Component makers who load machine tools and palletise heavy parts need a floor-standing industrial robot arm with six axes. The parts weigh too much to lift by hand all shift, and they change often, so the arm must reach and turn them freely. It works two shifts in a dry hall with oil mist and metal dust. It stands on an existing concrete floor, which may be drilled, and moves with the line about once a year.

The plants run and repair their robots themselves. Their fitters have hand tools and a crane. They want to grease the arm from outside and change a drive motor without taking the arm apart. If the control fails at full speed, the swivel, shoulder and elbow must be stopped mechanically, and only cheap parts may need renewing.

The control cabinet is supplied separately. Its cables plug in at the robot's foot. The gripper needs air and signals near the elbow.

The price should sit in the middle of the market. The maker is a machine builder with machining, gear cutting, grinding, sheet-metal, welding, painting and assembly shops. It buys in castings, forgings, mouldings, extrusions, heat treatment, electronics and catalogue drives.

| Need | Target or limit |
|---|---|
| Yearly volume | 300 |
| Payload | 50 kg, centre of mass up to 200 mm beyond the tool face |
| Reach, swivel axis to wrist centre | at least 1,700 mm |
| Swivel | at least ±130°, at 120°/s |
| Mass without cabinet | at most 600 kg |
| Fixed footprint, without mating plugs | at most 1,100 × 1,000 mm |
| Tool face | ISO 9409-1-80-6-M8 |
| Supply from cabinet | 200 V three-phase motor power, 24 V brakes, 5 V encoders, air at 6 bar |

## Design

**Where the elbow's motor goes**

The payload weighs 490 N. The elbow carries it at the end of a long lever, so the first question is where that joint's motor sits. A motor on the elbow is simplest. In this class it weighs 21 kg and its reducer another 21 kg. On a 720 mm lower arm they add 42 × 9.81 × 0.72 = 297 N m to the shoulder. I put both drives at the shoulder instead. One turns the lower arm (J2). The other turns a 245 mm crank, and a 720 mm rod passes its motion to an equal tail on the elbow housing (J3).

The parallelogram has a price: it must not fold flat. I keep 30° between crank and rod, so the two axes limit each other. With the shoulder 290 mm ahead of the swivel axis and the wrist 965 mm along a forearm offset by 140 mm, free axes would reach 290 + 720 + 975 = 1,985 mm. Within the limit the reach is about 1,910 mm, which is enough.

Now the weights. I estimate 10 kg for the wrist, 30 kg for the forearm, 35 kg for the elbow with its motors and 42 kg for the lower arm.

- J2, arm level: 125 kg × 9.81 × 0.72 = 883 N m, plus about 120 N m for the arm itself. That makes 1,000 N m.
- J3, forearm level: 490 N × 1.335 m = 654 N m for the load and about 215 N m for forearm and wrist. That makes 870 N m.

Both axes get the same 4.5 kW motor and 156:1 cycloidal reducer, rated at 1,600 N m. One spare set then serves either side.

**The rod and its pins**

At J3's 3,000 N m peak and the flattest angle, the rod carries 3,000 / (0.245 × 0.5) = 24.5 kN. That is why J3's peak is held below J2's 4,000 N m. The 30 mm pins stand out from crank and tail, with 31 mm from the rod's middle to the boss. Bending is 24,500 × 31 / 2,651 = 287 MPa, so they are 42CrMo4, quenched and tempered. Each eye has two taper roller bearings. The aluminium tail gets a flanged steel bush, because the pin's nut is drawn to 90 kN. Under the 40 mm spacer that would put 165 MPa on the bare casting, close to its yield of 170.

**Iron below, aluminium above**

At 300 a year, patterns for sand castings pay, and hollow shapes come out of the cores. Base, turret, crank and rod are ductile iron. The first three lie low or near a pivot and the rod is slim, so their weight costs little torque. Lower arm, elbow housing and wrist are A356, heat-treated to T6. The lower-arm casting is about 22.5 kg; in iron it would be near 60 kg.

The turret's cheeks stand 256 mm apart, and the arm hangs between two reducers. Their pilots are therefore ground in line. Twelve M10 screws hold each reducer's case by friction: 12 × 43 kN × 0.12 × 0.111 m = 6.9 kN m.

Braking the swivel twists the lower arm. Its fork stands on a floor about 35 to 40 mm thick with a round cable passage, and its service window has rounded ends and a frame inside.

**A wrist without motors**

Two motors at the wrist would add 8 × 9.81 × 0.965 = 76 N m to J3 and send cables through a rolling forearm. I put all three 1 kW motors behind the elbow, where they balance a little of the load. Three gear wheels run inside one another. The outer one drives the hollow 89:1 roll reducer. A 30 mm tube and an 18 mm tube inside it drive bend and twist through mitre gears and 80:1 strain wave units, and twist also through three spur gears. Rolling or bending also turns the axes beyond, and the control must cancel that.

With the load 370 mm from the wrist centre, bend and roll each need 490 × 0.37 = 181 N m, plus about 10 N m for the wrist. They are rated at 220 and 225 N m. Twist is rated at 120 N m, which holds the load 240 mm off its axis.

The forearm is a steel tube, 80 mm outside and 12 mm thick, welded between a cast steel root and a turned nose. Taking J3's whole peak at the root seam gives 3,000 N m / 38.2 cm³ = 79 MPa. I estimate that a fully penetrated seam, honed flush inside, endures a range of 83 MPa. A stop can reverse the moment, which doubles the 79 to a range of 158, so the control must hold J3 well below its peak in normal running. Flange and nose are machined after welding, so they are in line.

**Swivel, cables and stops**

Cables hung outside a solid swivel would need a loop for 300° of travel, and loops snag. I use a hollow 35:1 reducer with a 62 mm bore pipe through it. A 3 kW motor drives it through a 27:108 gear pair, 140:1 in all. The cables lie loose from the pipe's foot to a mast 0.51 m higher, so they twist 150 / 0.51 = 294° per metre. The air hose bears 300°, the tightest of them. That leaves it only 2%; ±137° of swivel, with longer stop tubes, would ease it to 269°. From the mast the wrist's cables and the tool's lines cross the shoulder in a slot in the hub, climb inside the lower arm and end behind the elbow.

At full reach and 140°/s, the load's inertia is 50 × 2.28² = 260 kg m². Arm and turret add about 160. That is 1,250 J, and about 1,350 J with the rotor. A rigid stop would pass this to the castings. Instead a dog on the turret meets thin steel tubes on a block on the base. They fold at about 31 kN over 46 mm and take 1,430 J. The drive alone gives 3,600 / 0.28 = 13 kN and leaves them whole. J2 and J3 stop on soft aluminium pads, which take about 400 J against 295 and 385 J.

**Standing on the floor**

Even a frame 1,100 mm long would not stand free: 503 kg × 9.81 × 0.55 m = 2,710 N m, less than J2's peak. So the floor is drilled. I mount the base on a welded skid of 85 mm square tube with six M12 anchors, bonded 110 mm deep. Their pull isn't worked out yet, and the buyer must be asked how thick and strong the slab is. For a move, the anchor nuts come off and the robot stays on its skid. Before that, the tool is emptied, the arm folded and the robot hung on the crane, since it can tip once loose.

**Building and repairing it**

The base stands on a trestle that leaves its underside open for the cables. Swivel reducer, turret and swivel motor follow. Arm and crank are joined on the bench and lowered between the cheeks, and a reducer is pushed in from each side. Then come elbow, rod and forearm. The wrist is built on the bench and slides on with its long shafts. The three wrist motors follow, then harnesses and covers. Last, the robot is lifted onto its skid. The gear rooms have nipples and outlet plugs that are reached without taking off a cover, and paired gauge holes across the joints find each axis's zero.

**Check against the brief**

- Volume: met; the processes suit 300 a year.
- Payload: the rated torques hold it on every axis. The narrowest margin is in bend, about 190 of 220 N m. To be tested: the main bearings in the swivel, shoulder and strain wave units. I have no moment rating for them yet, and the one behind the tool face sees 490 N × 0.232 m = 114 N m. The roll reducer's is rated at 1,850 N m, which starts and stops at J3's 3,000 N m peak would exceed. At full reach the swivel's peak would add 50 × 2.28 × 1.2 × 3,600 / 450 = 1,100 N m sideways, with 450 kg m² for load, arm, turret and rotor. With the arm upright there is less to turn, and the same torque would swing the load off harder still. In normal running the control must therefore hold J3 to 1,500 N m, and the swivel's starts and stops to 5 rad/s² in every pose. At full reach, where this tells most, the load then brings 50 × 2.28 × 1.2 × 5 = 684 N m sideways, and forearm and wrist about a quarter more, 855 N m in all. Together that is √(1,500² + 855²) = 1,727 N m, 7% under the rating and partly estimated. It costs pace, and eases the root seam to 45 MPa each way. That is still a range of 90 against 83, so both limits must come down further; how far has to be worked out.
- Reach: met, 1,910 mm.
- Swivel: range met as drawn, ±150°. The longer stop tubes would leave about ±137°, to be confirmed once their guide is designed. Speed to be tested: 120°/s needs 2,800 rpm, above the roughly 2,050 rpm at which the motor gives its rated power. Its maker must confirm speed and torque there, or the gear pair must change.
- Mass: met. The specification states 438 kg; my sum of the pieces is nearer 503 kg, and I judge floor and crane by that.
- Footprint: met, 936 × 845 mm over skid and sockets.
- Tool face: met. Threads, dowel hole, 50 mm recess and 100 mm pilot follow the standard. On a flat front a tool could centre only in the recess, so the pilot stands 8 mm out from the rim.
- Supply: met, with power and signal sockets at the foot and tool outlets beside the elbow.
- Motor change: met for five motors, which unbolt from outside, with the arm propped for J2 and J3 and the tool for the wrist. To be tested for the swivel motor, which sits under the arm: its way out past arm, rod and mast must first be found in the model.
- Outside greasing: met. Without nipples on the rod, a fitter would have to take off the eye caps to grease its four taper roller bearings. Each eye therefore has a nipple on its back that feeds between its bearings, and its seal is turned lip outward, so that spent grease gets out. With the arm upright, both nipples face straight back. On the turret's deck the swivel's nipple would lie deep between the walls, so a straight 66 mm pipe brings it out through the skirt. The other greased places have nipples too.
- Runaway stop: missed while a drive keeps pushing; with motor power cut, to be tested. Against 13 kN from the swivel drive, the tubes have only 18 kN × 46 mm = 830 J left for the 1,350 J. If J2 and J3 run at each other, the one pad between crank and arm may see both, 680 J. J3's pads have only about 4% in hand. J2 pushing at its peak puts 4,000 / 0.102 = 39 kN on a pad that stays whole to 33 kN, so it will mark it, and over the pad's 9 mm that push alone takes 350 J of the 400. The tubes need 1,350 / 18 = 75 mm, or 90 mm if they fold at a tenth less and only 15 kN is left. They must be made for 90, some 60 mm longer, which leaves about ±137° of swivel. But the buffer then meets a tube's end about 22° askew, where the short tube has 15°, so it may push the tube over instead of folding it. How to guide the tubes has to be worked out, and a crush test must show that they don't buckle. All the pads and the grooves they run in must be enlarged to stop J2 and J3 with both drives pushing; their size has to be worked out, and so has the load on the castings and on the roll reducer, which bears 3,700 N m in a stop.
- Dust, oil mist and two-shift life: missed at the junction board and the forearm's root seam, otherwise to be tested. The encoders' junction board lies open to the turret's room under the hood, and must get a closed box. The life of reducers, gears and bearings still has to be calculated. The root seam has no fatigue margin until the limits for J3 and the swivel come down; the lower arm's window edge has the next least. The root seam gets ultrasound, and the first arm castings are radiographed at the window.
- Price: not costed. Bought units, castings and shop hours must be priced before release.

**Open points**

The model below doesn't have these changes yet.

- They hold up its release: stop tubes, pads and their grooves, the junction board's box, and the lower limits for J3 and the swivel.

design.py (build123d, millimetres) builds the pieces and their assembly, and ends with product, the parts list, where each made piece names the folder of its shop programs. Its other words: bodies: what moves as one, the first standing still; joins: how the copies of a body hold; joints: a tree, each at 0 in the pose drawn; loops: pins that close a linkage; couples: gears, screws, belts and cables; order: each copy with the way it comes from, and how far; show: about six seconds of the product at work; stands: false if it is held, hung or bolted down; mounted: what a wall, door or bench holds; yearly: how many are made in a year; spec: the ratings, loads, sizes and flows of such a product; drives: what moves each axis; tools: tool points with their payload; harnesses: wires and cables with their ends, holds and runs, cut to length. Part 1 of 5:

FILE: design.py
"""Six-axis parallel-link handling robot, 50 kg payload, on its tube skid."""

import math
from dataclasses import dataclass
from functools import cache

from build123d import *


X, Y, Z = Vector(1, 0, 0), Vector(0, 1, 0), Vector(0, 0, 1)
SIDES = (-1, 1)

# ---------------------------------------------------------------- axes and pose
SHOULDER_X, SHOULDER_Z = 290, 620
ARM_LENGTH, ARM_LEAN = 720, 36
CRANK_LENGTH, TAIL_DROOP = 245, 12
FOREARM_OFFSET, FOREARM_LENGTH, FOREARM_RISE = 140, 965, 6
FLANGE_X = 170
SWIVEL_RANGE, ARM_BACKWARD, ARM_FORWARD, FOREARM_UP, FOREARM_DOWN = 150, 60, 90, 30, 110
LINK_RANGE, OVERRUN = (-78, 40), 1  # J3 less J2, and how far past its limit an axis meets its stop

# ---------------------------------------------------------------- shop standards
STOCK, DRAFT = 3, 1.5
SLIP, CLOSE, TIGHT = 0.04, 0.02, 0.09
BEARING_FIT, RING_FIT, CUP_FIT = 0.01, 0.02, 0.04  # interference: k5 shafts, N7 bores for ball bearings, P7 bores for taper cups
LEAD_IN, RING_LEAD_IN, CUTTER_R, EDGE_BREAK = 0.5, 1.5, 10, 0.4
PITCH = {3: 0.5, 4: 0.7, 5: 0.8, 6: 1, 8: 1.25, 10: 1.5, 12: 1.75, 16: 2, 20: 2.5}
TAP_DRILL = {3: 2.5, 4: 3.3, 5: 4.2, 6: 5, 8: 6.8, 10: 8.5, 12: 10.2, 16: 14, 20: 17.5}
CLEARANCE = {3: 3.4, 4: 4.5, 5: 5.5, 6: 6.6, 8: 9, 10: 11, 12: 13.5, 16: 17.5, 20: 22}
COUNTERBORE = {5: 10, 6: 11, 8: 15, 10: 18, 12: 20, 16: 26, 20: 44}
G_QUARTER = 13.157  # ISO 228 G1/4
PITCH[G_QUARTER], TAP_DRILL[G_QUARTER] = 1.337, 11.8
KEYS = {10: (3, 3, 1.8), 12: (4, 4, 2.5), 19: (6, 6, 3.5), 20: (6, 4, 2), 28: (8, 7, 4), 32: (10, 8, 5), 45: (14, 6, 4), 62: (10, 8, 5)}  # shaft: width, height, depth; DIN 6885, its low form or a smaller size on hollow shafts
CENTRE = ((0, 0),)


# ---------------------------------------------------------------- features
def on(origin, normal):
    """The work plane through origin that looks along normal."""
    normal = Vector(normal).normalized()
    across = Y if abs(normal.X) > 0.99 else X
    return Plane(origin, x_dir=across - normal * across.dot(normal), z_dir=normal)


def polar(radius, angle):
    return radius * math.cos(math.radians(angle)), radius * math.sin(math.radians(angle))


def circle_of(count, diameter, start=0):
    return [polar(diameter / 2, start + 360 * k / count) for k in range(count)]


def corners(width, height, x=0, y=0):
    return [(x + i * width / 2, y + j * height / 2) for i, j in ((1, 1), (-1, 1), (-1, -1), (1, -1))]


def oblong(x0, x1, y0, y1, radius=0):
    return [(x0, y0, radius), (x1, y0, radius), (x1, y1, radius), (x0, y1, radius)]


def tie_slots(places, ys):
    """Slots along X for cable ties, one on each side of a bundle."""
    return [oblong(x - 6, x + 6, y - 2.5, y + 2.5, 1) for x in places for y in ys]


@dataclass
class Seat:
    """A round machined face or bore: from `above` over its plane to `depth` under it."""
    name: str
    plane: Plane
    d: float
    depth: float = 0
    cored: float = 0
    above: float = 0
    fit: bool = False
    at: tuple = CENTRE
    island: float = 0
    lead: tuple = (LEAD_IN, 45)  # width of the lead-in, and its angle to the axis
    ground: bool = False  # ground or honed to IT6, in one holding with the others on its axis


@dataclass
class Groove:
    """A circlip groove in a bore, from its plane down."""
    name: str
    plane: Plane
    d: float
    depth: float
    bore: float


@dataclass
class Flat:
    """A rectangular machined face."""
    name: str
    plane: Plane
    width: float
    height: float
    above: float = STOCK + 1
    walled: bool = False


@dataclass
class Holes:
    """A pattern of drilled holes, which may be tapped, reamed, counterbored or countersunk."""
    name: str
    plane: Plane
    at: tuple
    d: float
    depth: float
    tap: float = 0
    thread: float = 0
    counterbore: tuple = ()
    countersink: float = 0
    reamed: bool = False
    point: float = 140

    def seats(self, lift=0):
        down = self.counterbore[1] if self.counterbore else 0
        return [self.plane.location * Pos(x, y, lift - down) for x, y in self.at]

    def threads(self):
        ends = [[tuple(self.plane.from_local_coords((x, y, z))) for z in (0, -self.thread)] for x, y in self.at]
        return [{"male": False, "d": self.tap, "pitch": PITCH[self.tap], "from": a, "to": b} for a, b in ends if self.tap]


def tapped(name, plane, at, size, thread):
    return Holes(name, plane, at, TAP_DRILL[size], thread + math.ceil(2.5 * PITCH[size]), size, thread)


def gauge_hole(origin, normal, d=6, depth=8):
    """One of two reamed holes, one on each side of a joint, that take a two-pin gauge when the axis stands at its zero."""
    return Holes("zero gauge", on(origin, normal), CENTRE, d, depth, reamed=True, point=118)


def face_groove(plane, bore, cord):
    """A groove in a flat face that squeezes an O-ring by a fifth."""
    return Seat("O-ring groove", plane, bore + 2.4 * cord, 0.8 * cord, island=bore - 0.4 * cord)


def clear(name, plane, at, size, depth, sunk=0):
    return Holes(name, plane, at, CLEARANCE[size], depth + 1, counterbore=(COUNTERBORE[size], sunk) if sunk else ())


@dataclass
class Round:
    """A turned shape about Z. Steps are (diameter, from, to), with a second diameter for a cone; grooves likewise."""
    outside: list
    inside: list = ()
    grooves: list = ()
    inner_grooves: list = ()
    edge: float = LEAD_IN

    @property
    def ends(self):
        return self.outside[0][1], self.outside[-1][2]

    def contour(self, inner=False):
        """Radius and height along the outside or the bore, with a chamfer on each corner that stands out."""
        steps, way, line = self.inside if inner else self.outside, -1 if inner else 1, []
        for k, (d, z0, z1, *cone) in enumerate(steps):
            r0, r1 = d / 2, (cone[0] if cone else d) / 2
            before = (steps[k - 1][3:] or steps[k - 1])[0] / 2 if k else r0 - way * 9
            after = steps[k + 1][0] / 2 if k + 1 < len(steps) else r1 - way * 9
            c = self.edge if d and not cone else 0
            line += [(r0 - way * c, z0), (r0, z0 + c)] if c and way * (r0 - before) > 1.5 * c else [(r0, z0)]
            line += [(r1, z1 - c), (r1 - way * c, z1)] if c and way * (r1 - after) > 1.5 * c else [(r1, z1)]
        return [p for k, p in enumerate(line) if not k or p != line[k - 1]]


@dataclass
class Keyseat:
    """A round-ended key slot on the +X side of a shaft along Z."""
    shaft: float
    middle: float
    length: float


@dataclass
class Teeth:
    """Involute teeth about Z, the first on +X."""
    module: float
    count: int
    start: float
    end: float
    angle: float = 20
    backlash: float = 0.08

    def flank(self, count=None, play=0, steps=2):
        """Radius and half angle of a tooth, from root to tip."""
        count = count or self.count
        pitch, press = self.module * count / 2, math.radians(self.angle)
        base, root, tip = pitch * math.cos(press), pitch - 1.25 * self.module, pitch + self.module + play
        involute = lambda r: math.tan(math.acos(min(base / r, 1))) - math.acos(min(base / r, 1))
        half = (math.pi * self.module / 2 - self.backlash + play) / (2 * pitch) + involute(pitch)
        low = max(base, root)
        radii = [root] * (root < base) + [low + (tip - low) * k / steps for k in range(steps + 1)]
        return [(r, math.degrees(half - involute(r))) for r in radii]

    def section(self):
        edges, flank = [], self.flank()
        for k in range(self.count):
            turn = 360 * k / self.count
            up, down = ([Vector(*polar(r, turn + s * a), self.start) for r, a in flank] for s in SIDES)
            onward = Vector(*polar(flank[0][0], turn + 360 / self.count - flank[0][1]), self.start)
            edges += [Edge.make_three_point_arc(*up[-3:]), Edge.make_line(up[-1], down[-1]), Edge.make_three_point_arc(*down[-3:]), Edge.make_line(down[0], onward)]
            edges += [Edge.make_line(*side[:2]) for side in (up, down) if len(side) > 3]
        return Face(Wire(edges))

    def socket(self):
        """The outline of the broached spline that takes these teeth."""
        flank = self.flank(play=0.14)
        return [polar(r, 360 * k / self.count + s * a) for k in range(self.count) for s in SIDES for r, a in flank[::-s]]


def rounded(points):
    """Each corner (x, y, radius) of a closed outline as one point, or as the start, middle and end of its arc."""
    out = []
    for k, (x, y, *radius) in enumerate(points):
        here = Vector(x, y)
        if not radius or not radius[0]:
            out.append([here])
            continue
        back, ahead = ((Vector(*points[(k + s) % len(points)][:2]) - here).normalized() for s in SIDES)
        half = math.acos(back.dot(ahead)) / 2
        leg, rise = radius[0] / math.tan(half), radius[0] / math.sin(half) - radius[0]
        out.append([here + back * leg, here + (back + ahead).normalized() * rise, here + ahead * leg])
    return out


def sketch(points, plane=Plane.XY):
    """A face from corners (x, y) or (x, y, radius)."""
    turning = sum(a[0] * b[1] - a[1] * b[0] for a, b in zip(points, [*points[1:], points[0]]))
    bends, edges = rounded(points if turning > 0 else points[::-1]), []
    for bend, onward in zip(bends, bends[1:] + bends[:1]):
        if len(bend) == 3:
            edges.append(Edge.make_three_point_arc(*bend))
        if (onward[0] - bend[-1]).length > 1e-6:
            edges.append(Edge.make_line(bend[-1], onward[0]))
    return plane * Face(Wire(edges))


def belt(*wheels):
    """Corners of the outline that runs anticlockwise round circles (x, y, radius)."""
    normals = [math.degrees(math.atan2(b[1] - a[1], b[0] - a[0]) - math.acos((a[2] - b[2]) / math.dist(a[:2], b[:2]))) for a, b in zip(wheels, wheels[1:] + wheels[:1])]
    points = []
    for k, (x, y, r) in enumerate(wheels):
        wrap = (normals[k] - normals[k - 1]) % 360
        parts = math.ceil(wrap / 130)
        for i in range(parts):
            dx, dy = polar(r / math.cos(math.radians(wrap / parts / 2)), normals[k - 1] + wrap * (i + 0.5) / parts)
            points.append((x + dx, y + dy, r))
    return points


def spun(points, plane=Plane.XY):
    """The solid that corners (radius, height) sweep about the plane's normal."""
    return plane * Solid.revolve(sketch(points, Plane.XZ), 360, Axis.Z)


def prism(points, plane, start, end):
    return Solid.extrude(sketch(points, plane.offset(start)), plane.z_dir * (end - start))


def drafted(points, plane, start, end, radius=0, draft=DRAFT):
    """An outline drawn from start to end along the plane's normal, narrowing by the draft, its far edge rounded."""
    section = sketch(points, plane.offset(start))
    way = plane.z_dir * math.copysign(1, end - start)
    with BuildPart() as block:
        extrude(section if end > start else -section, abs(end - start), taper=draft)
        if radius:
            fillet(block.faces().sort_by(Axis((0, 0, 0), way))[-1].edges(), radius)
    return block.part


def boss(plane, d, height, radius=0):
    """A drafted round boss, d across at its top, which lies on the plane."""
    return spun([(0, -height), (d / 2 + height * math.tan(math.radians(2)), -height), (d / 2, 0, radius), (0, 0)], plane)


def cut(*shapes):
    add(list(shapes), mode=Mode.SUBTRACT)


def turn(shape):
    """Revolves a turned shape into the part being built."""
    bore = shape.contour(inner=True) or [(0, z) for z in shape.ends]
    revolve(sketch(shape.contour() + bore[::-1], Plane.XZ), Axis.Z)
    for d, z0, z1 in shape.grooves:
        revolve(sketch(oblong(d / 2, d / 2 + 4, z0, z1), Plane.XZ), Axis.Z, mode=Mode.SUBTRACT)
    for d, z0, z1 in shape.inner_grooves:
        revolve(sketch(oblong(0, d / 2, z0, z1), Plane.XZ), Axis.Z, mode=Mode.SUBTRACT)


def machine(*features):
    """Cuts faces, bores and holes from the part being built."""
    drills = []
    for f in features:
        if isinstance(f, Flat):
            extrude(sketch([(x, y, CUTTER_R) for x, y in corners(f.width, f.height)], f.plane), f.above, mode=Mode.SUBTRACT)
            continue
        r = f.d / 2
        if isinstance(f, Groove):
            cut(spun(oblong(0, r, -f.depth, 0), f.plane))
            continue
        if isinstance(f, Seat):
            mouth = [(r, -f.lead[0] / math.tan(math.radians(f.lead[1]))), (r + f.lead[0], 0), (0, 0)] if f.fit and not f.island else [(r, f.above), (f.island / 2, f.above)]
            section = [(f.island / 2, -f.depth), (r, -f.depth), *mouth]
        else:
            section = [(0, -f.depth - r * math.tan(math.radians(90 - f.point / 2))), (r, -f.depth)]
            if f.tap:
                section += [(r, -f.thread), (f.tap / 2, -f.thread), (f.tap / 2, 0)]
            elif f.counterbore:
                section += [(r, -f.counterbore[1]), (f.counterbore[0] / 2, -f.counterbore[1]), (f.counterbore[0] / 2, 0)]
            elif f.countersink:
                section += [(r, r - f.countersink / 2), (f.countersink / 2, 0)]
            else:
                section += [(r, 0)]
            section += [(0, 0)]
        tool = spun(section)
        pattern = [f.plane.location * Pos(x, y) * tool for x, y in f.at]
        if isinstance(f, Holes):
            drills += pattern
        else:
            cut(*pattern)
    if drills:
        cut(*drills)


def rims(part, face):
    """The outer edge of a machined face, or the mouth of a pocket."""
    plane = face.plane
    level = [f for f in part.faces().filter_by(plane) if abs(plane.to_local_coords(f.center()).Z) < 0.01 and f.normal_at().dot(plane.z_dir) > 0]
    land = max(level, key=lambda f: f.area)
    return land.inner_wires() if getattr(face, "depth", 0) else [land.outer_wire()]


def rim_edges(part, faces):
    return [edge for face in faces for rim in rims(part, face) for edge in rim.edges()]


def key_shape(seat):
    width, height, depth = KEYS[seat.shaft]
    outline = oblong(-width / 2, width / 2, seat.middle - seat.length / 2, seat.middle + seat.length / 2, width / 2)
    return prism(outline, Plane.YZ, seat.shaft / 2 - depth, seat.shaft / 2 - depth + height)


def keyway_top(shaft):
    width, height, depth = KEYS[shaft]
    return shaft / 2 - depth + height + 0.2


def keyway(shaft, start, end):
    width = KEYS[shaft][0]
    extrude(sketch(oblong(0, keyway_top(shaft), -width / 2, width / 2), Plane.XY.offset(start)), end - start, mode=Mode.SUBTRACT)


def hob(teeth):
    """Cuts the tooth gaps from the blank being built."""
    blank = Solid.make_cylinder(teeth.module * (teeth.count / 2 + 3), teeth.end - teeth.start, Plane.XY.offset(teeth.start))
    cut(blank - Solid.extrude(teeth.section(), Z * (teeth.end - teeth.start)))


def eased(rows, count):
    """Rows at even steps of their first size, on curves through the given rows that never overshoot them."""
    rates = [[(v - u) / (b[0] - a[0]) for u, v in zip(a, b)] for a, b in zip(rows, rows[1:])]
    slopes = [rates[0], *([2 * p * q / (p + q) if p * q > 0 else 0 for p, q in zip(a, b)] for a, b in zip(rates, rates[1:])), rates[-1]]
    out = []
    for i in range(count):
        s = rows[0][0] + (rows[-1][0] - rows[0][0]) * i / (count - 1)
        k = min(sum(r[0] <= s for r in rows), len(rows) - 1) - 1
        h = rows[k + 1][0] - rows[k][0]
        t = (s - rows[k][0]) / h
        out.append([(1 + 2 * t) * (1 - t) ** 2 * a + t * (1 - t) ** 2 * h * p + t * t * (3 - 2 * t) * b + t * t * (t - 1) * h * q for a, b, p, q in zip(rows[k], rows[k + 1], slopes[k], slopes[k + 1])])
    return out


SIDE = Plane.XZ  # side outlines are (x, z); this plane's normal is -Y
ABOUT_Y, ABOUT_X = on((0, 0, 0), Y), on((0, 0, 0), X)
SLOPE = math.tan(math.radians(DRAFT))

# ---------------------------------------------------------------- skid
TUBE, TUBE_WALL, TUBE_CORNER = 85, 5, 8
RAIL_LENGTH, RAIL_Y = 880, 380
CROSS_LENGTH = 2 * RAIL_Y - TUBE
FOOT_PITCH, STUD_PITCH, STUD_LENGTH = 470, 342, 130
BUSH_D, SLEEVE_D, SLEEVE_WALL = 36, 24, 5
RAIL_HOLES = Holes("anchor sleeves", on((0, 0, TUBE), Z), [(k * STUD_PITCH, 0) for k in (1, 0, -1)], SLEEVE_D + 0.25, TUBE + 2)
ANCHOR_SLEEVE = Round([(SLEEVE_D, 0, TUBE)], [(SLEEVE_D - 2 * SLEEVE_WALL, 0, TUBE)], edge=0)
CROSS_HOLES = [Seat("bush holes", on((0, 0, TUBE * (s > 0)), Z * s), BUSH_D + 0.2, TUBE_WALL + 1, at=[(k * FOOT_PITCH / 2, 0) for k in SIDES]) for s in SIDES]
SKID_BUSH = Round([(BUSH_D, 0, TUBE)], [(TAP_DRILL[20], 0, TUBE, TAP_DRILL[20])])
BUSH_THREAD = tapped("foot bolt", on((0, 0, TUBE), Z), CENTRE, 20, 40)

# ---------------------------------------------------------------- base; heights count from the feet
BASE_R, BASE_WALL = 248, 9
RIM_R, RIM_UNDER, RIM_TOP, RIM_HOLE_R = 300, 112, 133, 280
FOOT_CENTRE, FOOT_R, FOOT_HEIGHT, FOOT_RIB = 302, 76, 24, 28
BASE_SEAT, BASE_DECK = 100, 87
NECK_X, BOX_HALF, BOX_LOW, BOX_HIGH, BOX_DEPTH, BOX_WALL = -305, 125, 16, 150, 148, 6
NECK_WINDOW = oblong(-70, 70, 26, 80, 12)
PIPE_D, PIPE_BORE, PIPE_SEAT = 70, 62, 74
SWIVEL_CARRIER_BOLTS = circle_of(9, 200)
BOX_BOLTS = corners(180, 64, y=72)
BASE_POST_X, BASE_POST_Z, POST_BOLT_PITCH = -190, 78, 110
FOOT_HOLES = clear("foot bolts", on((0, 0, FOOT_HEIGHT + 2), Z), corners(FOOT_PITCH, FOOT_PITCH), 20, FOOT_HEIGHT + 2, sunk=4)
BASE_EARTH = tapped("earth terminal", on((-10, -BASE_R - 2, 28), -Y), CENTRE, 8, 16)
GREASE_DUCT = (104, 18)  # where the spent grease of J1 comes down through the reducer's carrier
BASE_DRAIN = Holes("grease outlet", on((BASE_R + 1, GREASE_DUCT[1], 82), X), CENTRE, TAP_DRILL[G_QUARTER], BASE_R + 4 - GREASE_DUCT[0], G_QUARTER, 14)
BASE_DOWNPIPE = Holes("grease way", on((0, 0, BASE_SEAT), Z), [GREASE_DUCT], 6, 17)
BASE_WEEP = Holes("weep hole", on((BASE_R, 0, 17), X), CENTRE, 6, BASE_WALL + 2)
STOP_DOWELS = [(-271, 14 * s) for s in SIDES]  # they bear 130 kN in shear, and the block's screw takes the tilt
BASE_GAUGE = gauge_hole((0, -RIM_R, 124), -Y)
AIR_PORTS = tapped("spare air ports", on((0, -BOX_HALF - 1, 0), -Y), [(-286, 60), (-280, 96)], G_QUARTER, 14)
BASE_UNDERSIDE = [
    Seat("feet", on((0, 0, 0), -Z), 776, cored=470, above=STOCK + 1),
    Seat("cable post pads", on((BASE_POST_X, 0, BASE_POST_Z), -Z), 30, above=STOCK + 1, at=[(0, s * POST_BOLT_PITCH / 2) for s in SIDES]),
    tapped("cable post", on((BASE_POST_X, 0, BASE_POST_Z), -Z), [(0, s * POST_BOLT_PITCH / 2) for s in SIDES], 6, 11)]
BASE_TOP = [
    Seat("rim", on((0, 0, RIM_TOP), Z), 680, cored=470, above=STOCK + 1),
    Seat("reducer seat", on((0, 0, BASE_SEAT + 5), Z), 290, cored=230, above=STOCK + 1),
    Seat("reducer pilot", on((0, 0, BASE_SEAT + 5), Z), 250, 5, cored=64, fit=True, ground=True),
    Seat("pipe collar", on((0, 0, BASE_SEAT), Z), 84, 4, cored=64),
    Seat("pipe seat", on((0, 0, BASE_SEAT - 4), Z), PIPE_SEAT, 12, cored=64, fit=True),
    tapped("reducer bolts", on((0, 0, BASE_SEAT), Z), SWIVEL_CARRIER_BOLTS, 12, 18),
    tapped("stop holes", on((0, 0, RIM_TOP), Z), [polar(RIM_HOLE_R, a) for a in range(20, 341, 10) if not 0 < abs(a - 180) <= 30], 12, 26),
    Holes("stop dowels", on((0, 0, RIM_TOP), Z), STOP_DOWELS, 9.98, 13, reamed=True),  # P7
    Seat("spot faces", on((0, 0, RIM_TOP), Z), 26, 1, at=[polar(RIM_HOLE_R, a) for a in (240, 250, 330, 340)]),
    FOOT_HOLES,
    tapped("jacking holes", on((0, 0, FOOT_HEIGHT), Z), corners(504, 390), 16, FOOT_HEIGHT + 4)]
BASE_REAR = [Flat("box face", on((NECK_X, 0, 75), -X), 2 * BOX_HALF + 20, 140), tapped("box screws", on((NECK_X, 0, 0), -X), [(y, -z) for y, z in BOX_BOLTS], 8, 16)]
BASE_BROKEN_EDGES = [BASE_UNDERSIDE[0], BASE_TOP[0], BASE_REAR[0]]
CABLE_PIPE = Round([(PIPE_SEAT + TIGHT, -13, -4), (82, -4, -0.5), (PIPE_D, -0.5, 131), (PIPE_D, 131, 137, PIPE_D - 4)], [(PIPE_BORE, -13, 137)], [(PIPE_SEAT - 3.2, -10, -7.2)])
PIPE_BUSH = Round([(PIPE_BORE + TIGHT, -14, 0), (PIPE_D - 2, 0, 5)], [(60, -14, -8, 55), (55, -8, 0), (55, 0, 5, 62)])
# The dog's buffer meets a thin steel tube on each end of the stop block. Drive torque alone, 13 kN, leaves it whole; a blow folds it at 31 kN, and tube and buffer are then renewed.
# Its 46 of stroke take 1430 J; the loaded arm at full reach and speed brings 1350 with its rotor
DOG_WIDTH, DOG_Z, BUFFER_HEIGHT = 56, 155, 22
STOP_X, STOP_BAR, STOP_MITRE = -283, 40, 14  # the mitre points the tubes along the buffer's way
CRUSH_D, CRUSH_BORE, CRUSH_LENGTH, CRUSH_SUNK, CRUSH_CAP = 29, 25, 66, 8, 3
CRUSH_TUBE = Round([(CRUSH_D + CUP_FIT, -CRUSH_SUNK, CRUSH_LENGTH)], grooves=[(CRUSH_D - 1, 53, 57)])  # the groove starts the first fold
CRUSH_HOLE = Holes("bore", on((0, 0, -CRUSH_SUNK), -Z), CENTRE, CRUSH_BORE, CRUSH_SUNK + CRUSH_LENGTH - CRUSH_CAP - 4.5)
STOP_HALF = 24.5  # the buffer touches one degree past J1's limit
STOP_BLOCK = [(STOP_X + x, s * (STOP_HALF - x * math.tan(math.radians(STOP_MITRE)))) for s in SIDES for x in (STOP_BAR / 2, -STOP_BAR / 2)[::s]]
STOP_SEATS = [Seat("tube seat", on((STOP_X, s * STOP_HALF, DOG_Z - RIM_TOP), (Y * s).rotate(Axis.Z, -s * STOP_MITRE)), CRUSH_D, CRUSH_SUNK, fit=True) for s in SIDES]
STOP_HOLES = clear("screw", on((0, 0, STOP_BAR), Z), [(-RIM_HOLE_R, 0)], 12, STOP_BAR, sunk=13)
STOP_DOWEL_HOLES = Holes("dowels", on((0, 0, 0), -Z), STOP_DOWELS, 10.05, 9, reamed=True, point=118)  # D7: any block slips over both dowels of any base

# The connector box lies along its own Z, from the base's face rearward; its Y is up.
PLATE_SCREWS = [(x, y) for x in (9 - BOX_HALF, 0, BOX_HALF - 9) for y in (BOX_LOW + 9, BOX_HIGH - 9)]
BOX_HOLES = clear("box screws", on((0, 0, 8), Z), BOX_BOLTS, 8, 8)
BOX_PORT = tapped("spare air port", on((BOX_HALF, 100, 20), X), CENTRE, G_QUARTER, 13)
BOX_FRONT = [Flat("front face", on((0, (BOX_LOW + BOX_HIGH) / 2, 0), -Z), 2 * BOX_HALF + 20, 150)]
BOX_REAR = [Flat("plate face", on((0, (BOX_LOW + BOX_HIGH) / 2, BOX_DEPTH), Z), 2 * BOX_HALF + 20, 150), tapped("plate screws", on((0, 0, BOX_DEPTH), Z), PLATE_SCREWS, 5, 12)]
PLATE_THICKNESS = 3
SOCKETS = {"power": (42, 66, 63), "signal": (-20, 62, 25), "tool": (-58, 76, 16), "air": (-62, 44, 14)}  # x, y, thread
EARTH_STUD = (96, 104)

# ---------------------------------------------------------------- swivel drive
SWIVEL_RATIO, SWIVEL_MOTOR_ANGLE = 35, -7
CENTRE_TEETH, SWIVEL_PINION_TEETH = Teeth(2, 108, 0, 18, backlash=0.12), Teeth(2, 27, 0, 22, backlash=0.12)
SWIVEL_MOTOR_AT = polar(CENTRE_TEETH.module * (CENTRE_TEETH.count + SWIVEL_PINION_TEETH.count) / 2, SWIVEL_MOTOR_ANGLE)
SWIVEL_CASE_BOLTS = [polar(160, SWIVEL_MOTOR_ANGLE + 59 + 22 * k) for k in range(12)]
SWIVEL_PILOT, SWIVEL_FLANGE, CENTRE_GEAR_Z = 296, 160, 189
CENTRE_GEAR = Round([(220, 0, 18)], [(110, 0, 8), (76, 8, 18)])
CENTRE_GEAR_HOLES = clear("screws", on((0, 0, 18), Z), circle_of(6, 93), 6, 10)
SWIVEL_PINION = Round([(58, 0, 22), (44, 22, 40)], [(28, 0, 40)])


# ---------------------------------------------------------------- servo motors: the flange face is z = 0, the shaft points to -z
@dataclass(frozen=True)
class Motor:
    square: float
    flange: float
    body: float
    length: float
    cap: float
    spigot: float
    bolt_circle: float
    bolt: int
    shaft: float
    collar: float
    reach: float
    power: tuple  # socket: place along the motor, height of its mouth, thread
    signal: tuple

    @property
    def bolts(self):
        return circle_of(4, self.bolt_circle, 45)


SHOULDER_MOTOR = Motor(200, 18, 116, 184, 118, 114.3, 225, 12, 32, 10, 58, (98, 150, 32), (150, 92, 24))
SWIVEL_MOTOR = Motor(176, 18, 104, 156, 108, 114.3, 200, 12, 28, 10, 49, (80, 104, 32), (130, 76, 24))
WRIST_MOTOR = Motor(80, 10, 140, 176, 74, 70, 90, 6, 19, 14, 49, (112, 48, 14), (156, 48, 14))

# ---------------------------------------------------------------- turret; heights count from the feet
SKIRT_Z, DECK_Z, MOTOR_SEAT_Z, WALL_TOP, TURRET_WALL = 135, 233, 237, 390, 9
TURRET_HALF, TURRET_FRONT, TURRET_CORNER = 222, 247, 46
TURRET_ROWS = [(SKIRT_Z - STOCK, 236, 236, 228), (160, 235.5, 235.5, 227), (192, 234.5, 235, 222), (210, 229, 238, 150), (226, 225, 245, 72), (250, TURRET_HALF, TURRET_FRONT, TURRET_CORNER)]  # height, half width, front, corner radius
WEB_OUTLINE = [(-260, 250), (300, 250), (300, 690), (172, 700), (-104, WALL_TOP, 30), (-260, WALL_TOP)]
LEG_OUTLINE = [(186, 226), (243, 226), (245, 372, 130), (392, 520), (290, 620), (186, 560)]
LEG_POCKET = [(170, 240), (234, 240), (236, 377, 130), (375, 517), (290, 600), (170, 560)]
CHEEK_R, CHEEK_IN, CHEEK_OUT, LEG_OUT = 141, 128, 230, 208
FRONT_NOTCH = oblong(18, CHEEK_IN - 4, 300, 420, 14)
DRAIN_SLOT = oblong(12, 66, DECK_Z + 3, 264, 6)
HOOD_X, HOOD_HALF = -232, 118
HOOD_WINDOW = oblong(-104, 104, 248, 356, 20)
EYES = [(381, 190, 763), (-137, 160, 397)]
GROMMET_X, GROMMET_Z, GROMMET_HOLE = 120, 423, 44
REDUCER_FACE, REDUCER_SEAT, REDUCER_PILOT, PLATE_D, PLATE_POCKET, MOTOR_FACE = 120, 150, 204, 256, 259, 236  # from the middle plane
SHOULDER_CASE_R, CASE_DOWEL_ANGLE = 111, 45
SHOULDER_CASE_BOLTS = [polar(SHOULDER_CASE_R, 90 * k + 12 * j) for k in range(4) for j in (-1, 0, 1)]
SHOULDER_CARRIER_R, CARRIER_DOWEL_ANGLE = 59, 15
SHOULDER_CARRIER_BOLTS = circle_of(12, 2 * SHOULDER_CARRIER_R)
# The pilots alone centre a shoulder reducer. Diamond pins clock its case and carrier: their lands face along the bolt circle,
# so a hole may lie d x play / (2 x land) nearer to the pilot or further from it: 0.15 at the case, 0.12 at the carrier
DIAMOND_LAND, DIAMOND_PLAY, DIAMOND_HEAD, DIAMOND_SHANK = 2, 0.06, 10, 10
SHOULDER_RATIO, CARRIER_PILOT, HUB_FACE = 156, 150, 125
GREASE_Y, GREASE_ANGLES, GREASE_EXTENSION = 216, (-62, 118), 14
DOG_X, DOG_SUNK, DOG_JAWS = 248, 12, 44
ZERO_PAD, ZERO_PAD_Y = oblong(-20, 20, SKIRT_Z + 2, 178, 4), 241
LEVER_R, LEVER_END_R = 100, 42
# The stop pads are soft aluminium. They stay whole up to 33 kN; a blow upsets them without rebound, and they are then renewed.
# 9 of stroke, which is under 6 degrees, take 400 J and end at 58 kN. At full speed, loaded and with their rotors, J2 brings 295 J and J3 385
PAD_D, PAD_HEIGHT, STOP_PAD_THREAD = 20, 28, (8, 3.2, 10)
STOP_PAD = Round([(PAD_D, -PAD_HEIGHT, 0), (8, 0, 10)], grooves=[(6, 0, 3.2)])
# A dog low on each cheek, with a pad on each end, runs in a groove in the hub beside it, and stops the lower arm or the crank both ways
STOP_R, STOP_Y, STOP_SPREAD, GROOVE_FLOOR, HUB_RIM = 102, 114, 26, 100, 112
CHEEK_DOG = [(90, GROOVE_FLOOR + 3.5, 2), (114, GROOVE_FLOOR + 3.5, 2), (115, HUB_RIM + 4, 5), (134, HUB_RIM + 4.5, 3), (135, CHEEK_IN + 4), (100, CHEEK_IN + 4), (90, HUB_FACE - 1)]
HUB_GROOVE, HUB_REBATE = [(85, 140), (86, GROOVE_FLOOR, 3), (118, GROOVE_FLOOR, 3), (119, 140)], [(117, 140), (118, HUB_RIM), (150, HUB_RIM), (150, 140)]
HUB_GATE = oblong(-66, 66, -150, -88)  # a gap in the groove's rim, by which the dog comes in and its pads are changed
BUFFER_AT = (TURRET_FRONT + 7, -57, 337)
TURRET_POST_X = -66
# A mast on the near wall holds the harnesses high over the swivel pipe, beside the rod's sweep
MAST_X, MAST_THICKNESS, MAST_TOP, MAST_SIDE = 54, 4, 590, 540
MAST_LUG, MAST_BOLTS = oblong(3 - TURRET_HALF, -184, 486, 546, 4), [(-196, 496), (-196, 536)]
MAST_THREADS = tapped("cable mast", on((MAST_X + MAST_THICKNESS, 0, 0), -X), [(y, -z) for y, z in MAST_BOLTS], 6, 16)
SHELF_Z, SHELF_BOLTS = 186, [(-80, 230), (80, 230)]
HOOD_BOLTS = [(-220, 215), (-220, 362)]
TURRET_BOLTS = clear("reducer bolts", on((0, 0, DECK_Z + 1), Z), SWIVEL_CASE_BOLTS, 12, DECK_Z + 1 - SWIVEL_FLANGE, sunk=3)
TURRET_UNDERSIDE = [
    Seat("skirt", on((0, 0, SKIRT_Z), -Z), 530, cored=450, above=STOCK + 1),
    Seat("reducer seat", on((0, 0, SWIVEL_FLANGE), -Z), 364, cored=286, above=STOCK + 1),
    Seat("reducer pilot", on((0, 0, SWIVEL_FLANGE), -Z), SWIVEL_PILOT, 27, cored=286, fit=True, lead=(RING_LEAD_IN, 30), ground=True),
    Seat("seal face", on((0, 0, 220), -Z), 116, cored=64, above=12),
    Seat("seal seat", on((0, 0, 220), -Z), 90, 10.5, cored=64, fit=True),
    Seat("pipe hole", on((0, 0, 230), -Z), PIPE_D + 4, 12, cored=64)]
TURRET_TOP = [
    Seat("cable post pads", on((TURRET_POST_X, 0, MOTOR_SEAT_Z), Z), 30, above=STOCK + 1, at=[(0, s * POST_BOLT_PITCH / 2) for s in SIDES]),
    Flat("motor seat", on((*SWIVEL_MOTOR_AT, MOTOR_SEAT_Z), Z), 180, 180),
    Seat("motor pilot", on((*SWIVEL_MOTOR_AT, MOTOR_SEAT_Z), Z), SWIVEL_MOTOR.spigot, 10, cored=70, fit=True),
    tapped("motor screws", on((*SWIVEL_MOTOR_AT, MOTOR_SEAT_Z), Z), SWIVEL_MOTOR.bolts, 12, 15),
    tapped("cable post", on((TURRET_POST_X, 0, MOTOR_SEAT_Z), Z), [(0, s * POST_BOLT_PITCH / 2) for s in SIDES], 6, 8.5),
    TURRET_BOLTS]
SWIVEL_GREASE = tapped("grease port", on((0, 0, DECK_Z), Z), [(-20, -120)], 6, 14)
# J1's nipple stands outside the skirt, on a straight pipe that is screwed into the gear room's wall between two of the reducer's bolts
SWIVEL_PIPE = 66
SWIVEL_INLET = Holes("grease inlet", on((*polar(173.4, 107), 194), (*polar(1, 107), 0)), CENTRE, TAP_DRILL[6], 30, 6, 9)
SWIVEL_PIPE_HOLE = Seat("grease pipe hole", SWIVEL_INLET.plane, 12, above=SWIVEL_PIPE)
EYE_HOLES = [tapped("lifting eyes", on((x, 0, z), Z), [(0, -y), (0, y)], 16, 30) for x, y, z in EYES]
TURRET_FRONT_CUTS = [
    Flat("dog slot", on((DOG_X, 0, DOG_Z), X), DOG_WIDTH + 0.2, 60, above=DOG_SUNK + 1, walled=True), tapped("dog screw", on((DOG_X, 0, DOG_Z), X), CENTRE, 16, 27),
    Seat("buffer seat", on(BUFFER_AT, X), 46, above=STOCK + 1), tapped("buffer", on(BUFFER_AT, X), CENTRE, 8, 18)]
TURRET_REAR = [Flat("hood face", on((HOOD_X, 0, 285), -X), 2 * HOOD_HALF + 10, 214, above=6), tapped("shelf screws", on((HOOD_X, 0, 0), -X), [(y, -z) for y, z in SHELF_BOLTS], 6, 12)]


def shoulder_plane(side, y):
    return on((SHOULDER_X, side * y, SHOULDER_Z), Y * side)


def cheek_cuts(side):
    return [
        Seat("cheek face", shoulder_plane(side, CHEEK_OUT), 2 * CHEEK_R + 10, cored=PLATE_POCKET - 2 * STOCK - 2, above=STOCK + 1),
        Flat("front eye seat", on((EYES[0][0], side * (EYES[0][1] - 24), EYES[0][2] + 12), Y * side), 64, 24, above=46),
        Seat("plate pocket", shoulder_plane(side, CHEEK_OUT), PLATE_POCKET, CHEEK_OUT - REDUCER_SEAT - STOCK - 0.5, cored=PLATE_POCKET - 2 * STOCK),
        Seat("reducer seat", shoulder_plane(side, REDUCER_SEAT), PLATE_POCKET, cored=196, above=STOCK + 1),
        Seat("reducer pilot", shoulder_plane(side, REDUCER_SEAT), REDUCER_PILOT, REDUCER_SEAT - CHEEK_IN + 2, cored=196, fit=True, ground=True),
        tapped("reducer bolts", shoulder_plane(side, REDUCER_SEAT), SHOULDER_CASE_BOLTS, 10, 18),
        Holes("case dowel", shoulder_plane(side, REDUCER_SEAT), [polar(-side * SHOULDER_CASE_R, CASE_DOWEL_ANGLE)], 10, 12, reamed=True),
        Seat("grommet hole", on((GROMMET_X, side * TURRET_HALF, GROMMET_Z), Y * side), GROMMET_HOLE, TURRET_WALL + 1, above=1)]


TURRET_BROKEN_EDGES = [f for side in SIDES for f in cheek_cuts(side) if f.name == "plate pocket"]


def cheek_ports(side):
    ways = [Vector(polar(1, a)[0], 0, polar(1, a)[1]) for a in GREASE_ANGLES]
    return [Holes("grease port", on(shoulder_plane(side, GREASE_Y).origin + way * (PLATE_D / 2 + GREASE_EXTENSION), way), CENTRE, 12, 15) for way in ways]


def cheek_pads(side):
    seats = [Pos(SHOULDER_X, 0, SHOULDER_Z) * Rot(0, -s * STOP_SPREAD, 0) * on((-s * PAD_HEIGHT / 2, side * STOP_Y, -STOP_R), X * s).location for s in SIDES]
    return [tapped("stop pad", Plane(seat), CENTRE, 8, 12) for seat in seats]


def transport_holes(side):
    """Four threads in a side wall for a fork-lift bracket; the rear pair lies on the round of the wall."""
    walls = [((157, side * TURRET_HALF), Y * side), (polar(TURRET_HALF + 0.5, side * 108), (*polar(1, side * 108), 0))]
    return [tapped("transport bracket", on((*at, z), way), CENTRE, 8, 13) for at, way in walls for z in (297, 357)]


TURRET_GAUGES = [gauge_hole((0, -ZERO_PAD_Y, 164), -Y), *[gauge_hole((SHOULDER_X + CHEEK_R + 2, s * 140, SHOULDER_Z), X) for s in SIDES]]


def hood_holes(side):
    return tapped("hood screws", on((0, side * HOOD_HALF, 0), Y * side), [(x, -side * z) for x, z in HOOD_BOLTS], 6, 12)


# The shoulder reducers and their plates count from the output face outward.
PLATE_FOOT, PLATE_TOP = 55, MOTOR_FACE - REDUCER_FACE
MOTOR_PLATE = Round([(PLATE_D, PLATE_FOOT, PLATE_TOP)], [(REDUCER_PILOT, PLATE_FOOT, 100), (SHOULDER_MOTOR.spigot, 100, PLATE_TOP)], edge=1)
# Hardened washers spread each screw's 43 kN to 200 MPa on the plate. The case then holds 6900 N m by friction, and a diamond pin keeps its zero
PLATE_WASHER = 2
PLATE_HOLES = Holes("reducer bolts", on((0, 0, PLATE_TOP), Z), SHOULDER_CASE_BOLTS, CLEARANCE[10], PLATE_TOP - PLATE_FOOT + 1, counterbore=(20.5, 11 + PLATE_WASHER))
PLATE_THREADS = tapped("motor screws", PLATE_HOLES.plane, SHOULDER_MOTOR.bolts, 12, 26)
PLATE_PORTS = [Holes("grease way", on((*polar(PLATE_D / 2, s * a), GREASE_Y - REDUCER_FACE), (*polar(1, s * a), 0)), CENTRE, TAP_DRILL[6], 28, 6, 9) for a in GREASE_ANGLES for s in SIDES]
# The jaws of the turret's slot take the blow on the dog, and its screw the tilt.
DOG_HEIGHT, DOG_DEPTH, DOG_BUFFER = 36, 52, RIM_HOLE_R - DOG_X
DOG_HOLES = clear("screw", on((0, 0, DOG_DEPTH), Z), CENTRE, 16, DOG_DEPTH, sunk=15)
DOG_THREADS = [tapped("buffer", on((s * DOG_WIDTH / 2, 0, DOG_BUFFER), X * s), CENTRE, 8, 12) for s in SIDES]

# ---------------------------------------------------------------- lower arm: Z runs from the shoulder to the elbow, X is its front
ARM_ROWS = [(0, -105, 134, -90, 80, 0.6), (110, -44, 135, -90, 80, 0.6), (200, -17, 136, -89, 81, 0.6), (280, -11, 136, -88, 82, 0.8), (350, -9, 132, -91, 86, 2),
            (420, -13, 123, -101, 99, 3.5), (510, -24, 107, -116, 116, 4), (570, -33, 96, -121, 121, 4), (640, -45, 81, -121, 121, 4), (ARM_LENGTH, -55, 55, -119, 119, 4)]  # along, back, front, near side, far side, depth of the side panel
ARM_WALL, ARM_EDGE, ARM_RIM = 9, 9, 17
HUB_R, HUB_NEAR, HUB_FAR, HUB_NECK_R, SLOT_NEAR, SLOT_FAR = 138, -94, 84, 125, -62, 13
EAR_R, FORK_IN, FORK_OUT, CAP_SEAT, CAP_D = 56, 80, 121, 115, 100
HUB_SLOT = [(160, 14), (120, 118), (-56, 150)]  # how far forward and how high each step of it reaches
FORK_GAP = [(130, 505), (62, 590, 30), (-2, 596), (-80, 514), (-80, 800), (130, 800)]
# The swivel twists the arm: the fork stands on a thick floor with a round, flared cable passage, and the window has round ends and a frame inside
FORK_FLOOR, FORK_PASSAGE_X = 556, 24
FORK_PASSAGE = [(0, -20), (38, -20), (38, 22, 20), (50, 44), (0, 44)]
ARM_ROOM_SIDE = [(-90, 96), (140, 96), (140, 466), (67, FORK_FLOOR, 20), (-6, FORK_FLOOR, 12), (-90, 475)]
WINDOW_FRAME, WINDOW_FRAME_X = oblong(-62, 62, 192, 428, 16), 10
ARM_WINDOW, ARM_COVER, ARM_COVER_X = oblong(-45, 45, 205, 415, 39), oblong(-66, 66, 194, 426, 12), -19
ARM_COVER_SCREWS = [(y, z) for y in (-56, 56) for z in (210, 310, 410)]
CROSS_BARS, CROSS_BAR_X, CROSS_BAR_DEPTH, CROSS_BAR, RAIL_TIES = (235, 385), 66, 16, 11, (265, 355)
CABLE_RAIL_SCREWS = [(z, y) for z in CROSS_BARS for y in (-34, 4)]
RAIL_THREADS = tapped("cable rail", on((CROSS_BAR_X, 0, 0), -X), [(y, -z) for z, y in CABLE_RAIL_SCREWS], 5, 11)
ARM_EARTH = (310, 22)
ROD_RELIEF = oblong(-160, -73, 0, 46, 6)
SUPPORT_BEARING_Y, BEARING_FLOAT, SHIM = 22, 1, 1
TRUNNION_D, TRUNNION_BOLTS = 50, circle_of(6, 78)
CARRIER_DOWELS = [polar(SHOULDER_CARRIER_R, CARRIER_DOWEL_ANGLE)]
# A lug on the crank, with a pad on each side, runs between two ribs in the arm's hub and keeps the parallelogram from folding flat
LINK_LUG_ANGLE, LINK_LUG_R, LINK_LUG_HALF, LINK_LUG_HEIGHT, LINK_PAD_AT, LINK_RIB = 127, 92, 16, 34, 19, 80
GAUGE_Y = 106
ARM_GAUGE = gauge_hole((HUB_NECK_R, -GAUGE_Y, 0), X)
HUB_PORT_WAY = X.rotate(Axis.Y, 28)
HUB_PORT = tapped("plugged thread", on(HUB_PORT_WAY * (HUB_R - 0.6) + Y * 31, HUB_PORT_WAY), CENTRE, 6, 8)
ARM_SIDE_HOLES = tapped("equipment holes", on((0, -90, 0), -Y), corners(68, 140, 54, 254), 8, 15)
ARM_NEAR = [
    Seat("hub face", on((0, -HUB_FACE, 0), -Y), 2 * HUB_NECK_R + 10, cored=72, above=STOCK + 1),
    Seat("reducer pilot", on((0, -HUB_FACE, 0), -Y), CARRIER_PILOT, HUB_FACE - REDUCER_FACE, cored=72, fit=True, ground=True),
    tapped("reducer bolts", on((0, -REDUCER_FACE, 0), -Y), SHOULDER_CARRIER_BOLTS, 12, 31),
    Holes("dowel", on((0, -REDUCER_FACE, 0), -Y), CARRIER_DOWELS, 8, 12, reamed=True)]
ARM_FAR = [
    Seat("bearing mouth", on((0, 50, 0), Y), 156, cored=104, above=STOCK + 1),
    Seat("support bearing", on((0, 50, 0), Y), 125, 50 - SUPPORT_BEARING_Y + BEARING_FLOAT, cored=104, fit=True, ground=True),
    Seat("retainer hole", on((0, SUPPORT_BEARING_Y, 0), Y), 114, 12, cored=104)]
ARM_BACK = [Flat("cover face", on((ARM_COVER_X, 0, 310), -X), 140, 240), tapped("cover screws", on((ARM_COVER_X, 0, 0), -X), [(y, -z) for y, z in ARM_COVER_SCREWS], 5, 11)]


def ear_cuts(side):
    face, seat = (on((0, side * y, ARM_LENGTH), Y * side) for y in (FORK_OUT, CAP_SEAT - SHIM))
    return [Seat("ear face", face, 2 * EAR_R + 4, cored=40, above=STOCK + 1), Seat("cap seat", face, CAP_D + 1, FORK_OUT - CAP_SEAT + SHIM, cored=40),
            Seat("trunnion bore", seat, TRUNNION_D, CAP_SEAT - FORK_IN + 1, cored=40, fit=True, ground=True), tapped("trunnion screws", seat, TRUNNION_BOLTS, 6, 16)]

# ---------------------------------------------------------------- crank and rod: both lie along their own X
CRANK_R, CRANK_IN, CRANK_WEB, PIN_BOSS_D = 127, 88, 112, 72
CRANK_RIB, CRANK_POCKET = belt((-CRANK_LENGTH, 0, 37), (-90, 20, 50)), oblong(-48, 48, 40, 130)
LOWER_EYE_R = 41  # it clears the swivel motor with the crank's pad upset
ROD_Y, ROD_EYE_R, ROD_HALF, ROD_WIDTH, ROD_THICKNESS = 26, 52, 30, 38, 30
ROD_PAD = [(-30, 0), (-14, 4), (14, 4), (30, 0)]  # cast on its back edge, at mid-length
PIN_D, PIN_BOSS_IN, PIN_BOSS_OUT, ROD_SHOULDER = 30, 57, 109, 2
RETAINER = Round([(96, 0, 8)], [(40, 0, 8)])
RETAINER_HOLES = clear("screws", on((0, 0, 8), Z), circle_of(6, 60), 6, 8)
CRANK_INSIDE = [
    Seat("journal end", on((0, SUPPORT_BEARING_Y + 0.2, 0), -Y), 110, cored=30, above=STOCK + 1),
    Seat("journal", on((0, SUPPORT_BEARING_Y, 0), -Y), 124, 22, fit=True, island=80 + BEARING_FIT, ground=True),
    tapped("retainer screws", on((0, SUPPORT_BEARING_Y, 0), -Y), RETAINER_HOLES.at, 6, 15),
    Seat("pin face", on((-CRANK_LENGTH, PIN_BOSS_IN, 0), -Y), 90, above=STOCK + 1),
    Seat("pin bore", on((-CRANK_LENGTH, PIN_BOSS_IN, 0), -Y), PIN_D, PIN_BOSS_OUT - PIN_BOSS_IN + 1, fit=True)]
CRANK_OUTSIDE = [
    Seat("hub face", on((0, HUB_FACE, 0), Y), 2 * CRANK_R + 10, cored=30, above=STOCK + 1),
    Seat("reducer pilot", on((0, HUB_FACE, 0), Y), CARRIER_PILOT, HUB_FACE - REDUCER_FACE, cored=30, fit=True, ground=True),
    tapped("reducer bolts", on((0, REDUCER_FACE, 0), Y), SHOULDER_CARRIER_BOLTS, 12, 21),
    Holes("dowel", on((0, REDUCER_FACE, 0), Y), CARRIER_DOWELS, 8, 12, reamed=True),
    Seat("washer seat", on((-CRANK_LENGTH, CRANK_WEB, 0), Y), 66, CRANK_WEB - PIN_BOSS_OUT, above=HUB_FACE - CRANK_WEB)]
LINK_PADS = [tapped("stop pad", Plane(Rot(0, LINK_LUG_ANGLE, 0) * on((s * LINK_LUG_HALF, CRANK_IN - LINK_PAD_AT, LINK_LUG_R), (s, -SLOPE, 0)).location), CENTRE, 8, 12) for s in SIDES]
CRANK_ZERO = X.rotate(Axis.Y, TAIL_DROOP)
CRANK_GAUGE = gauge_hole(CRANK_ZERO * CRANK_R + Y * GAUGE_Y, CRANK_ZERO)
# A key in the head holds the pin while its nut is drawn to 90 kN. In the aluminium tail it stands in a flanged steel bush: 110 MPa at most at J3's peak.
ROD_PIN, ROD_PIN_THREAD = Round([(38, -7, 0), (PIN_D - CLOSE, 0, 99), (20, 99, 134)], grooves=[(16.4, 99, 106)]), (20, 106, 134)
PIN_KEY, PIN_KEY_DEPTH = 14, 9
PIN_KEY_HOLE = Holes("key socket", on((0, 0, ROD_PIN.ends[0]), -Z), CENTRE, PIN_KEY + 0.2, PIN_KEY_DEPTH + 3)
PIN_BUSH_D, PIN_COLLAR_D, PIN_FLANGE = 44, 62, 5
PIN_BUSH_BORE = PIN_D + 0.03  # as ground; pressing closes it by 0.017, which leaves 0.03 on the pin
PIN_BUSH = Round([(PIN_COLLAR_D, PIN_BOSS_IN, PIN_BOSS_IN + PIN_FLANGE), (PIN_BUSH_D + 0.06, PIN_BOSS_IN + PIN_FLANGE, PIN_BOSS_OUT - 0.5)], [(PIN_BUSH_BORE, PIN_BOSS_IN, PIN_BOSS_OUT - 0.5)])
PIN_WASHER = Round([(PIN_COLLAR_D, PIN_BOSS_OUT, PIN_BOSS_OUT + 8)], [(20.5, PIN_BOSS_OUT, PIN_BOSS_OUT + 8)])
PIN_SPACER = Round([(40, 0, 12)], [(PIN_D + 0.1, 0, 12)])
PRELOAD_RING = Round([(36, -ROD_SHOULDER, ROD_SHOULDER)], [(PIN_D + 0.1, -ROD_SHOULDER, ROD_SHOULDER)], edge=0.3)
# A nipple on the back of each eye feeds the gap between its two bearings
ROD_PORTS = [tapped("grease port", on((x, -r, 0), -Y), CENTRE, 6, 6) for x, r in ((0, LOWER_EYE_R - 0.6), (ARM_LENGTH, ROD_EYE_R - 0.5))]
ROD_PORT_SEATS = [Seat("nipple seat", port.plane, 12, above=2) for port in ROD_PORTS]
ROD_GREASE_WAYS = [Holes("grease way", port.plane, CENTRE, 3, -port.plane.origin.Y - 24) for port in ROD_PORTS]


def rod_cuts(side):
    face, eyes = on((0, 0, side * ROD_HALF), Z * side), [(0, 0), (ARM_LENGTH, 0)]
    return [Seat("eye faces", face, 2 * ROD_EYE_R + 6, cored=40, above=STOCK + 1, at=eyes), Seat("bearing seats", face, 55 - CUP_FIT, ROD_HALF - ROD_SHOULDER, cored=40, fit=True, at=eyes),
            Seat("shoulder bores", face.offset(ROD_SHOULDER - ROD_HALF), 49, ROD_SHOULDER + 0.5, cored=40, at=eyes)]


# ---------------------------------------------------------------- elbow housing: the elbow axis is its Y, the forearm runs along X
GEARBOX_BACK, GEARBOX_FRONT, GEARBOX_WEB = -72, 90, (-14, 2)
GEARBOX_UPPER, UPPER_HALF = oblong(GEARBOX_BACK - 5, 82, 100, 244, 8), 50
GEARBOX_LOWER, LOWER_HALF = [(GEARBOX_BACK - 6, 61, 8), (46, 61, 14), (32, 159, 14), (GEARBOX_BACK - 6, 159, 8)], 98
LUG_OUTLINE, LUG_IN, LUG_OUT = belt((0, 0, 58), (72, 62, 10), (-64, 62, 8)), 26, 75
# The tail is cranked: inboard where it lies in the fork, outboard round the rod's eye. The ramp follows the arm's back, with the elbow stretched onto its stop
# With the rod at its flattest, J3's peak is 24.5 kN on the pin: 70 MPa in the neck, 75 in the corners of its root and 90 beside the bush. In T6 it yields at 170.
TAIL_PIN, TAIL_IN, TAIL_OUT, TAIL_RAMP_ANGLE = polar(CRANK_LENGTH, 180 + TAIL_DROOP), LUG_IN, PIN_BOSS_OUT + STOCK, 43
TAIL_RAMP = [(LUG_OUT + 2, -150), (LUG_OUT + 2, 57, 12), (TAIL_OUT + 2, 80), (TAIL_OUT + 2, -150)]
TAIL_EAR_ROOM = [(0, LUG_OUT + 2), (EAR_R + 3, LUG_OUT + 2, 6), (EAR_R + 22, TAIL_OUT + 2), (0, TAIL_OUT + 2)]
TAIL_DISH = [(0, 20), (112, 20), (46, PIN_BOSS_IN + PIN_FLANGE - STOCK, 30), (0, PIN_BOSS_IN + PIN_FLANGE - STOCK)]
TAIL_ROD_ROOM, TAIL_ROD_ANGLE = [(20, -70), (44, -70), (44, 24, 10), (20, 40)], 13  # for the rod, with the elbow folded onto its stop
TAIL_GUSSET = [(-50, -60), (-62, -60), (-82, 4, 70), (-124, TAIL_IN + 2), (-50, TAIL_IN + 2)]  # spreads its root across the housing, above the cable slot
TAIL_BLEND = [(-96, 56), (-62, 56), (-62, 72), (-73.5, 72), (-77, 66.5, 4)]  # runs its back into the gear case
TAIL_HOLLOW, TAIL_HOLLOW_AXIS = [(0, -46), (10, -46, 8), (14, 0, 100), (10, 80, 8), (0, 80)], on((-150, 72, -2), (9, -2, 4))  # cored, from a window in its inner face
RING_D, ROLL_PILOT, ROLL_CASE_BOLTS = 190, 130, circle_of(12, 170, 15)
PAD_Y, PADS = 102, corners(50, 56, -33, 114)
PINION_COUNT, WHEEL_COUNT, WRIST_MODULE, WRIST_RATIO, ROLL_RATIO = 36, 44, 1.5, 80, 89
MOTOR_ANGLES = {"J4": 90, "J5": 210, "J6": 330}
WRIST_MOTORS_AT = [polar(WRIST_MODULE * (PINION_COUNT + WHEEL_COUNT) / 2, a) for a in MOTOR_ANGLES.values()]
ELBOW_BEARING_Y = 46
BRACKET_SEAT, BRACKET_BOLTS = 73, [(-88, 22), (-88, 48), (-71, 40)]
TAIL_OUTLINE, BRACKET_EAR = [(10, 65), (-92, 65, 40), (-166, 31, 80), (-246, 28, 50), (-283, -34, 16), (-283, -76, 16), (-238, -99, 40), (-166, -55, 80), (10, -54)], oblong(-98, -40, 8, 60, 8)
TRAY_AT, TRAY_BOLTS = (-108, TAIL_IN - 0.5, -8), [(-118, -25), (-98, -25)]
GEARBOX_FACE, GEARBOX_REAR = on((GEARBOX_FRONT, 0, FOREARM_OFFSET), X), on((GEARBOX_BACK, 0, FOREARM_OFFSET), -X)
POINTER_X, POINTER_Y, POINTER_LENGTH, POINTER_WIDTH, POINTER_HOLES = 62, -94, 54, 14, [(-14, 0), (14, 0)]
POINTER_CUTS = [Flat("pointer seat", on((POINTER_X, POINTER_Y, FOREARM_OFFSET), -Y), POINTER_LENGTH + 2, 24), tapped("pointer screws", on((POINTER_X, POINTER_Y, FOREARM_OFFSET), -Y), POINTER_HOLES, 4, 9)]
GEARBOX_PORTS = tapped("grease ports", on((0, -UPPER_HALF, 0), -Y), [(-38, 214), (32, 210), (-22, 184)], 6, 10)
GEARBOX_DRAINS = [Holes("grease drain", on(at, Y * side), CENTRE, TAP_DRILL[6], depth, 6, 10) for side, at, depth in ((-1, (56, -74, 80), 36), (1, (-33, LOWER_HALF, 76), 16))]
LUG_PORTS = [Holes("grease port", on(Y * 39 * s + way * 57, way), CENTRE, TAP_DRILL[6], 31, 6, 9) for way in [-Z.rotate(Axis.Y, 10)] for s in SIDES]
HOUSING_FRONT = [
    Seat("reducer face", GEARBOX_FACE, RING_D + 12, cored=120, above=STOCK + 1),
    Seat("reducer pilot", GEARBOX_FACE, ROLL_PILOT, 8, cored=120, fit=True, ground=True),
    Seat("web face", GEARBOX_FACE.offset(GEARBOX_WEB[1] - GEARBOX_FRONT), 90, cored=64, above=12),
    Seat("roll gear bearing", GEARBOX_FACE.offset(GEARBOX_WEB[1] - GEARBOX_FRONT), 78 - RING_FIT, 10, cored=64, fit=True),
    Seat("gear passage", GEARBOX_FACE.offset(GEARBOX_WEB[1] - 10 - GEARBOX_FRONT), 73, 7, cored=64),
    Seat("wheel clearance", GEARBOX_FACE.offset(GEARBOX_BACK + 10 - GEARBOX_FRONT), 73, above=STOCK + 3),
    tapped("reducer bolts", GEARBOX_FACE, ROLL_CASE_BOLTS, 8, 17)]
HOUSING_REAR = [
    Flat("motor face", on((GEARBOX_BACK, 0, 159), -X), 220, 186, above=7),
    Seat("motor pilots", GEARBOX_REAR, WRIST_MOTOR.spigot, 13, cored=62, fit=True, at=[(y, -z) for y, z in WRIST_MOTORS_AT]),
    Seat("pinion screw clearance", GEARBOX_REAR.offset(GEARBOX_BACK - GEARBOX_WEB[0] - 2), 32, above=STOCK + 3, at=[(y, -z) for y, z in WRIST_MOTORS_AT]),
    tapped("motor screws", GEARBOX_REAR, [(y + u, v - z) for y, z in WRIST_MOTORS_AT for u, v in WRIST_MOTOR.bolts], 6, 15)]
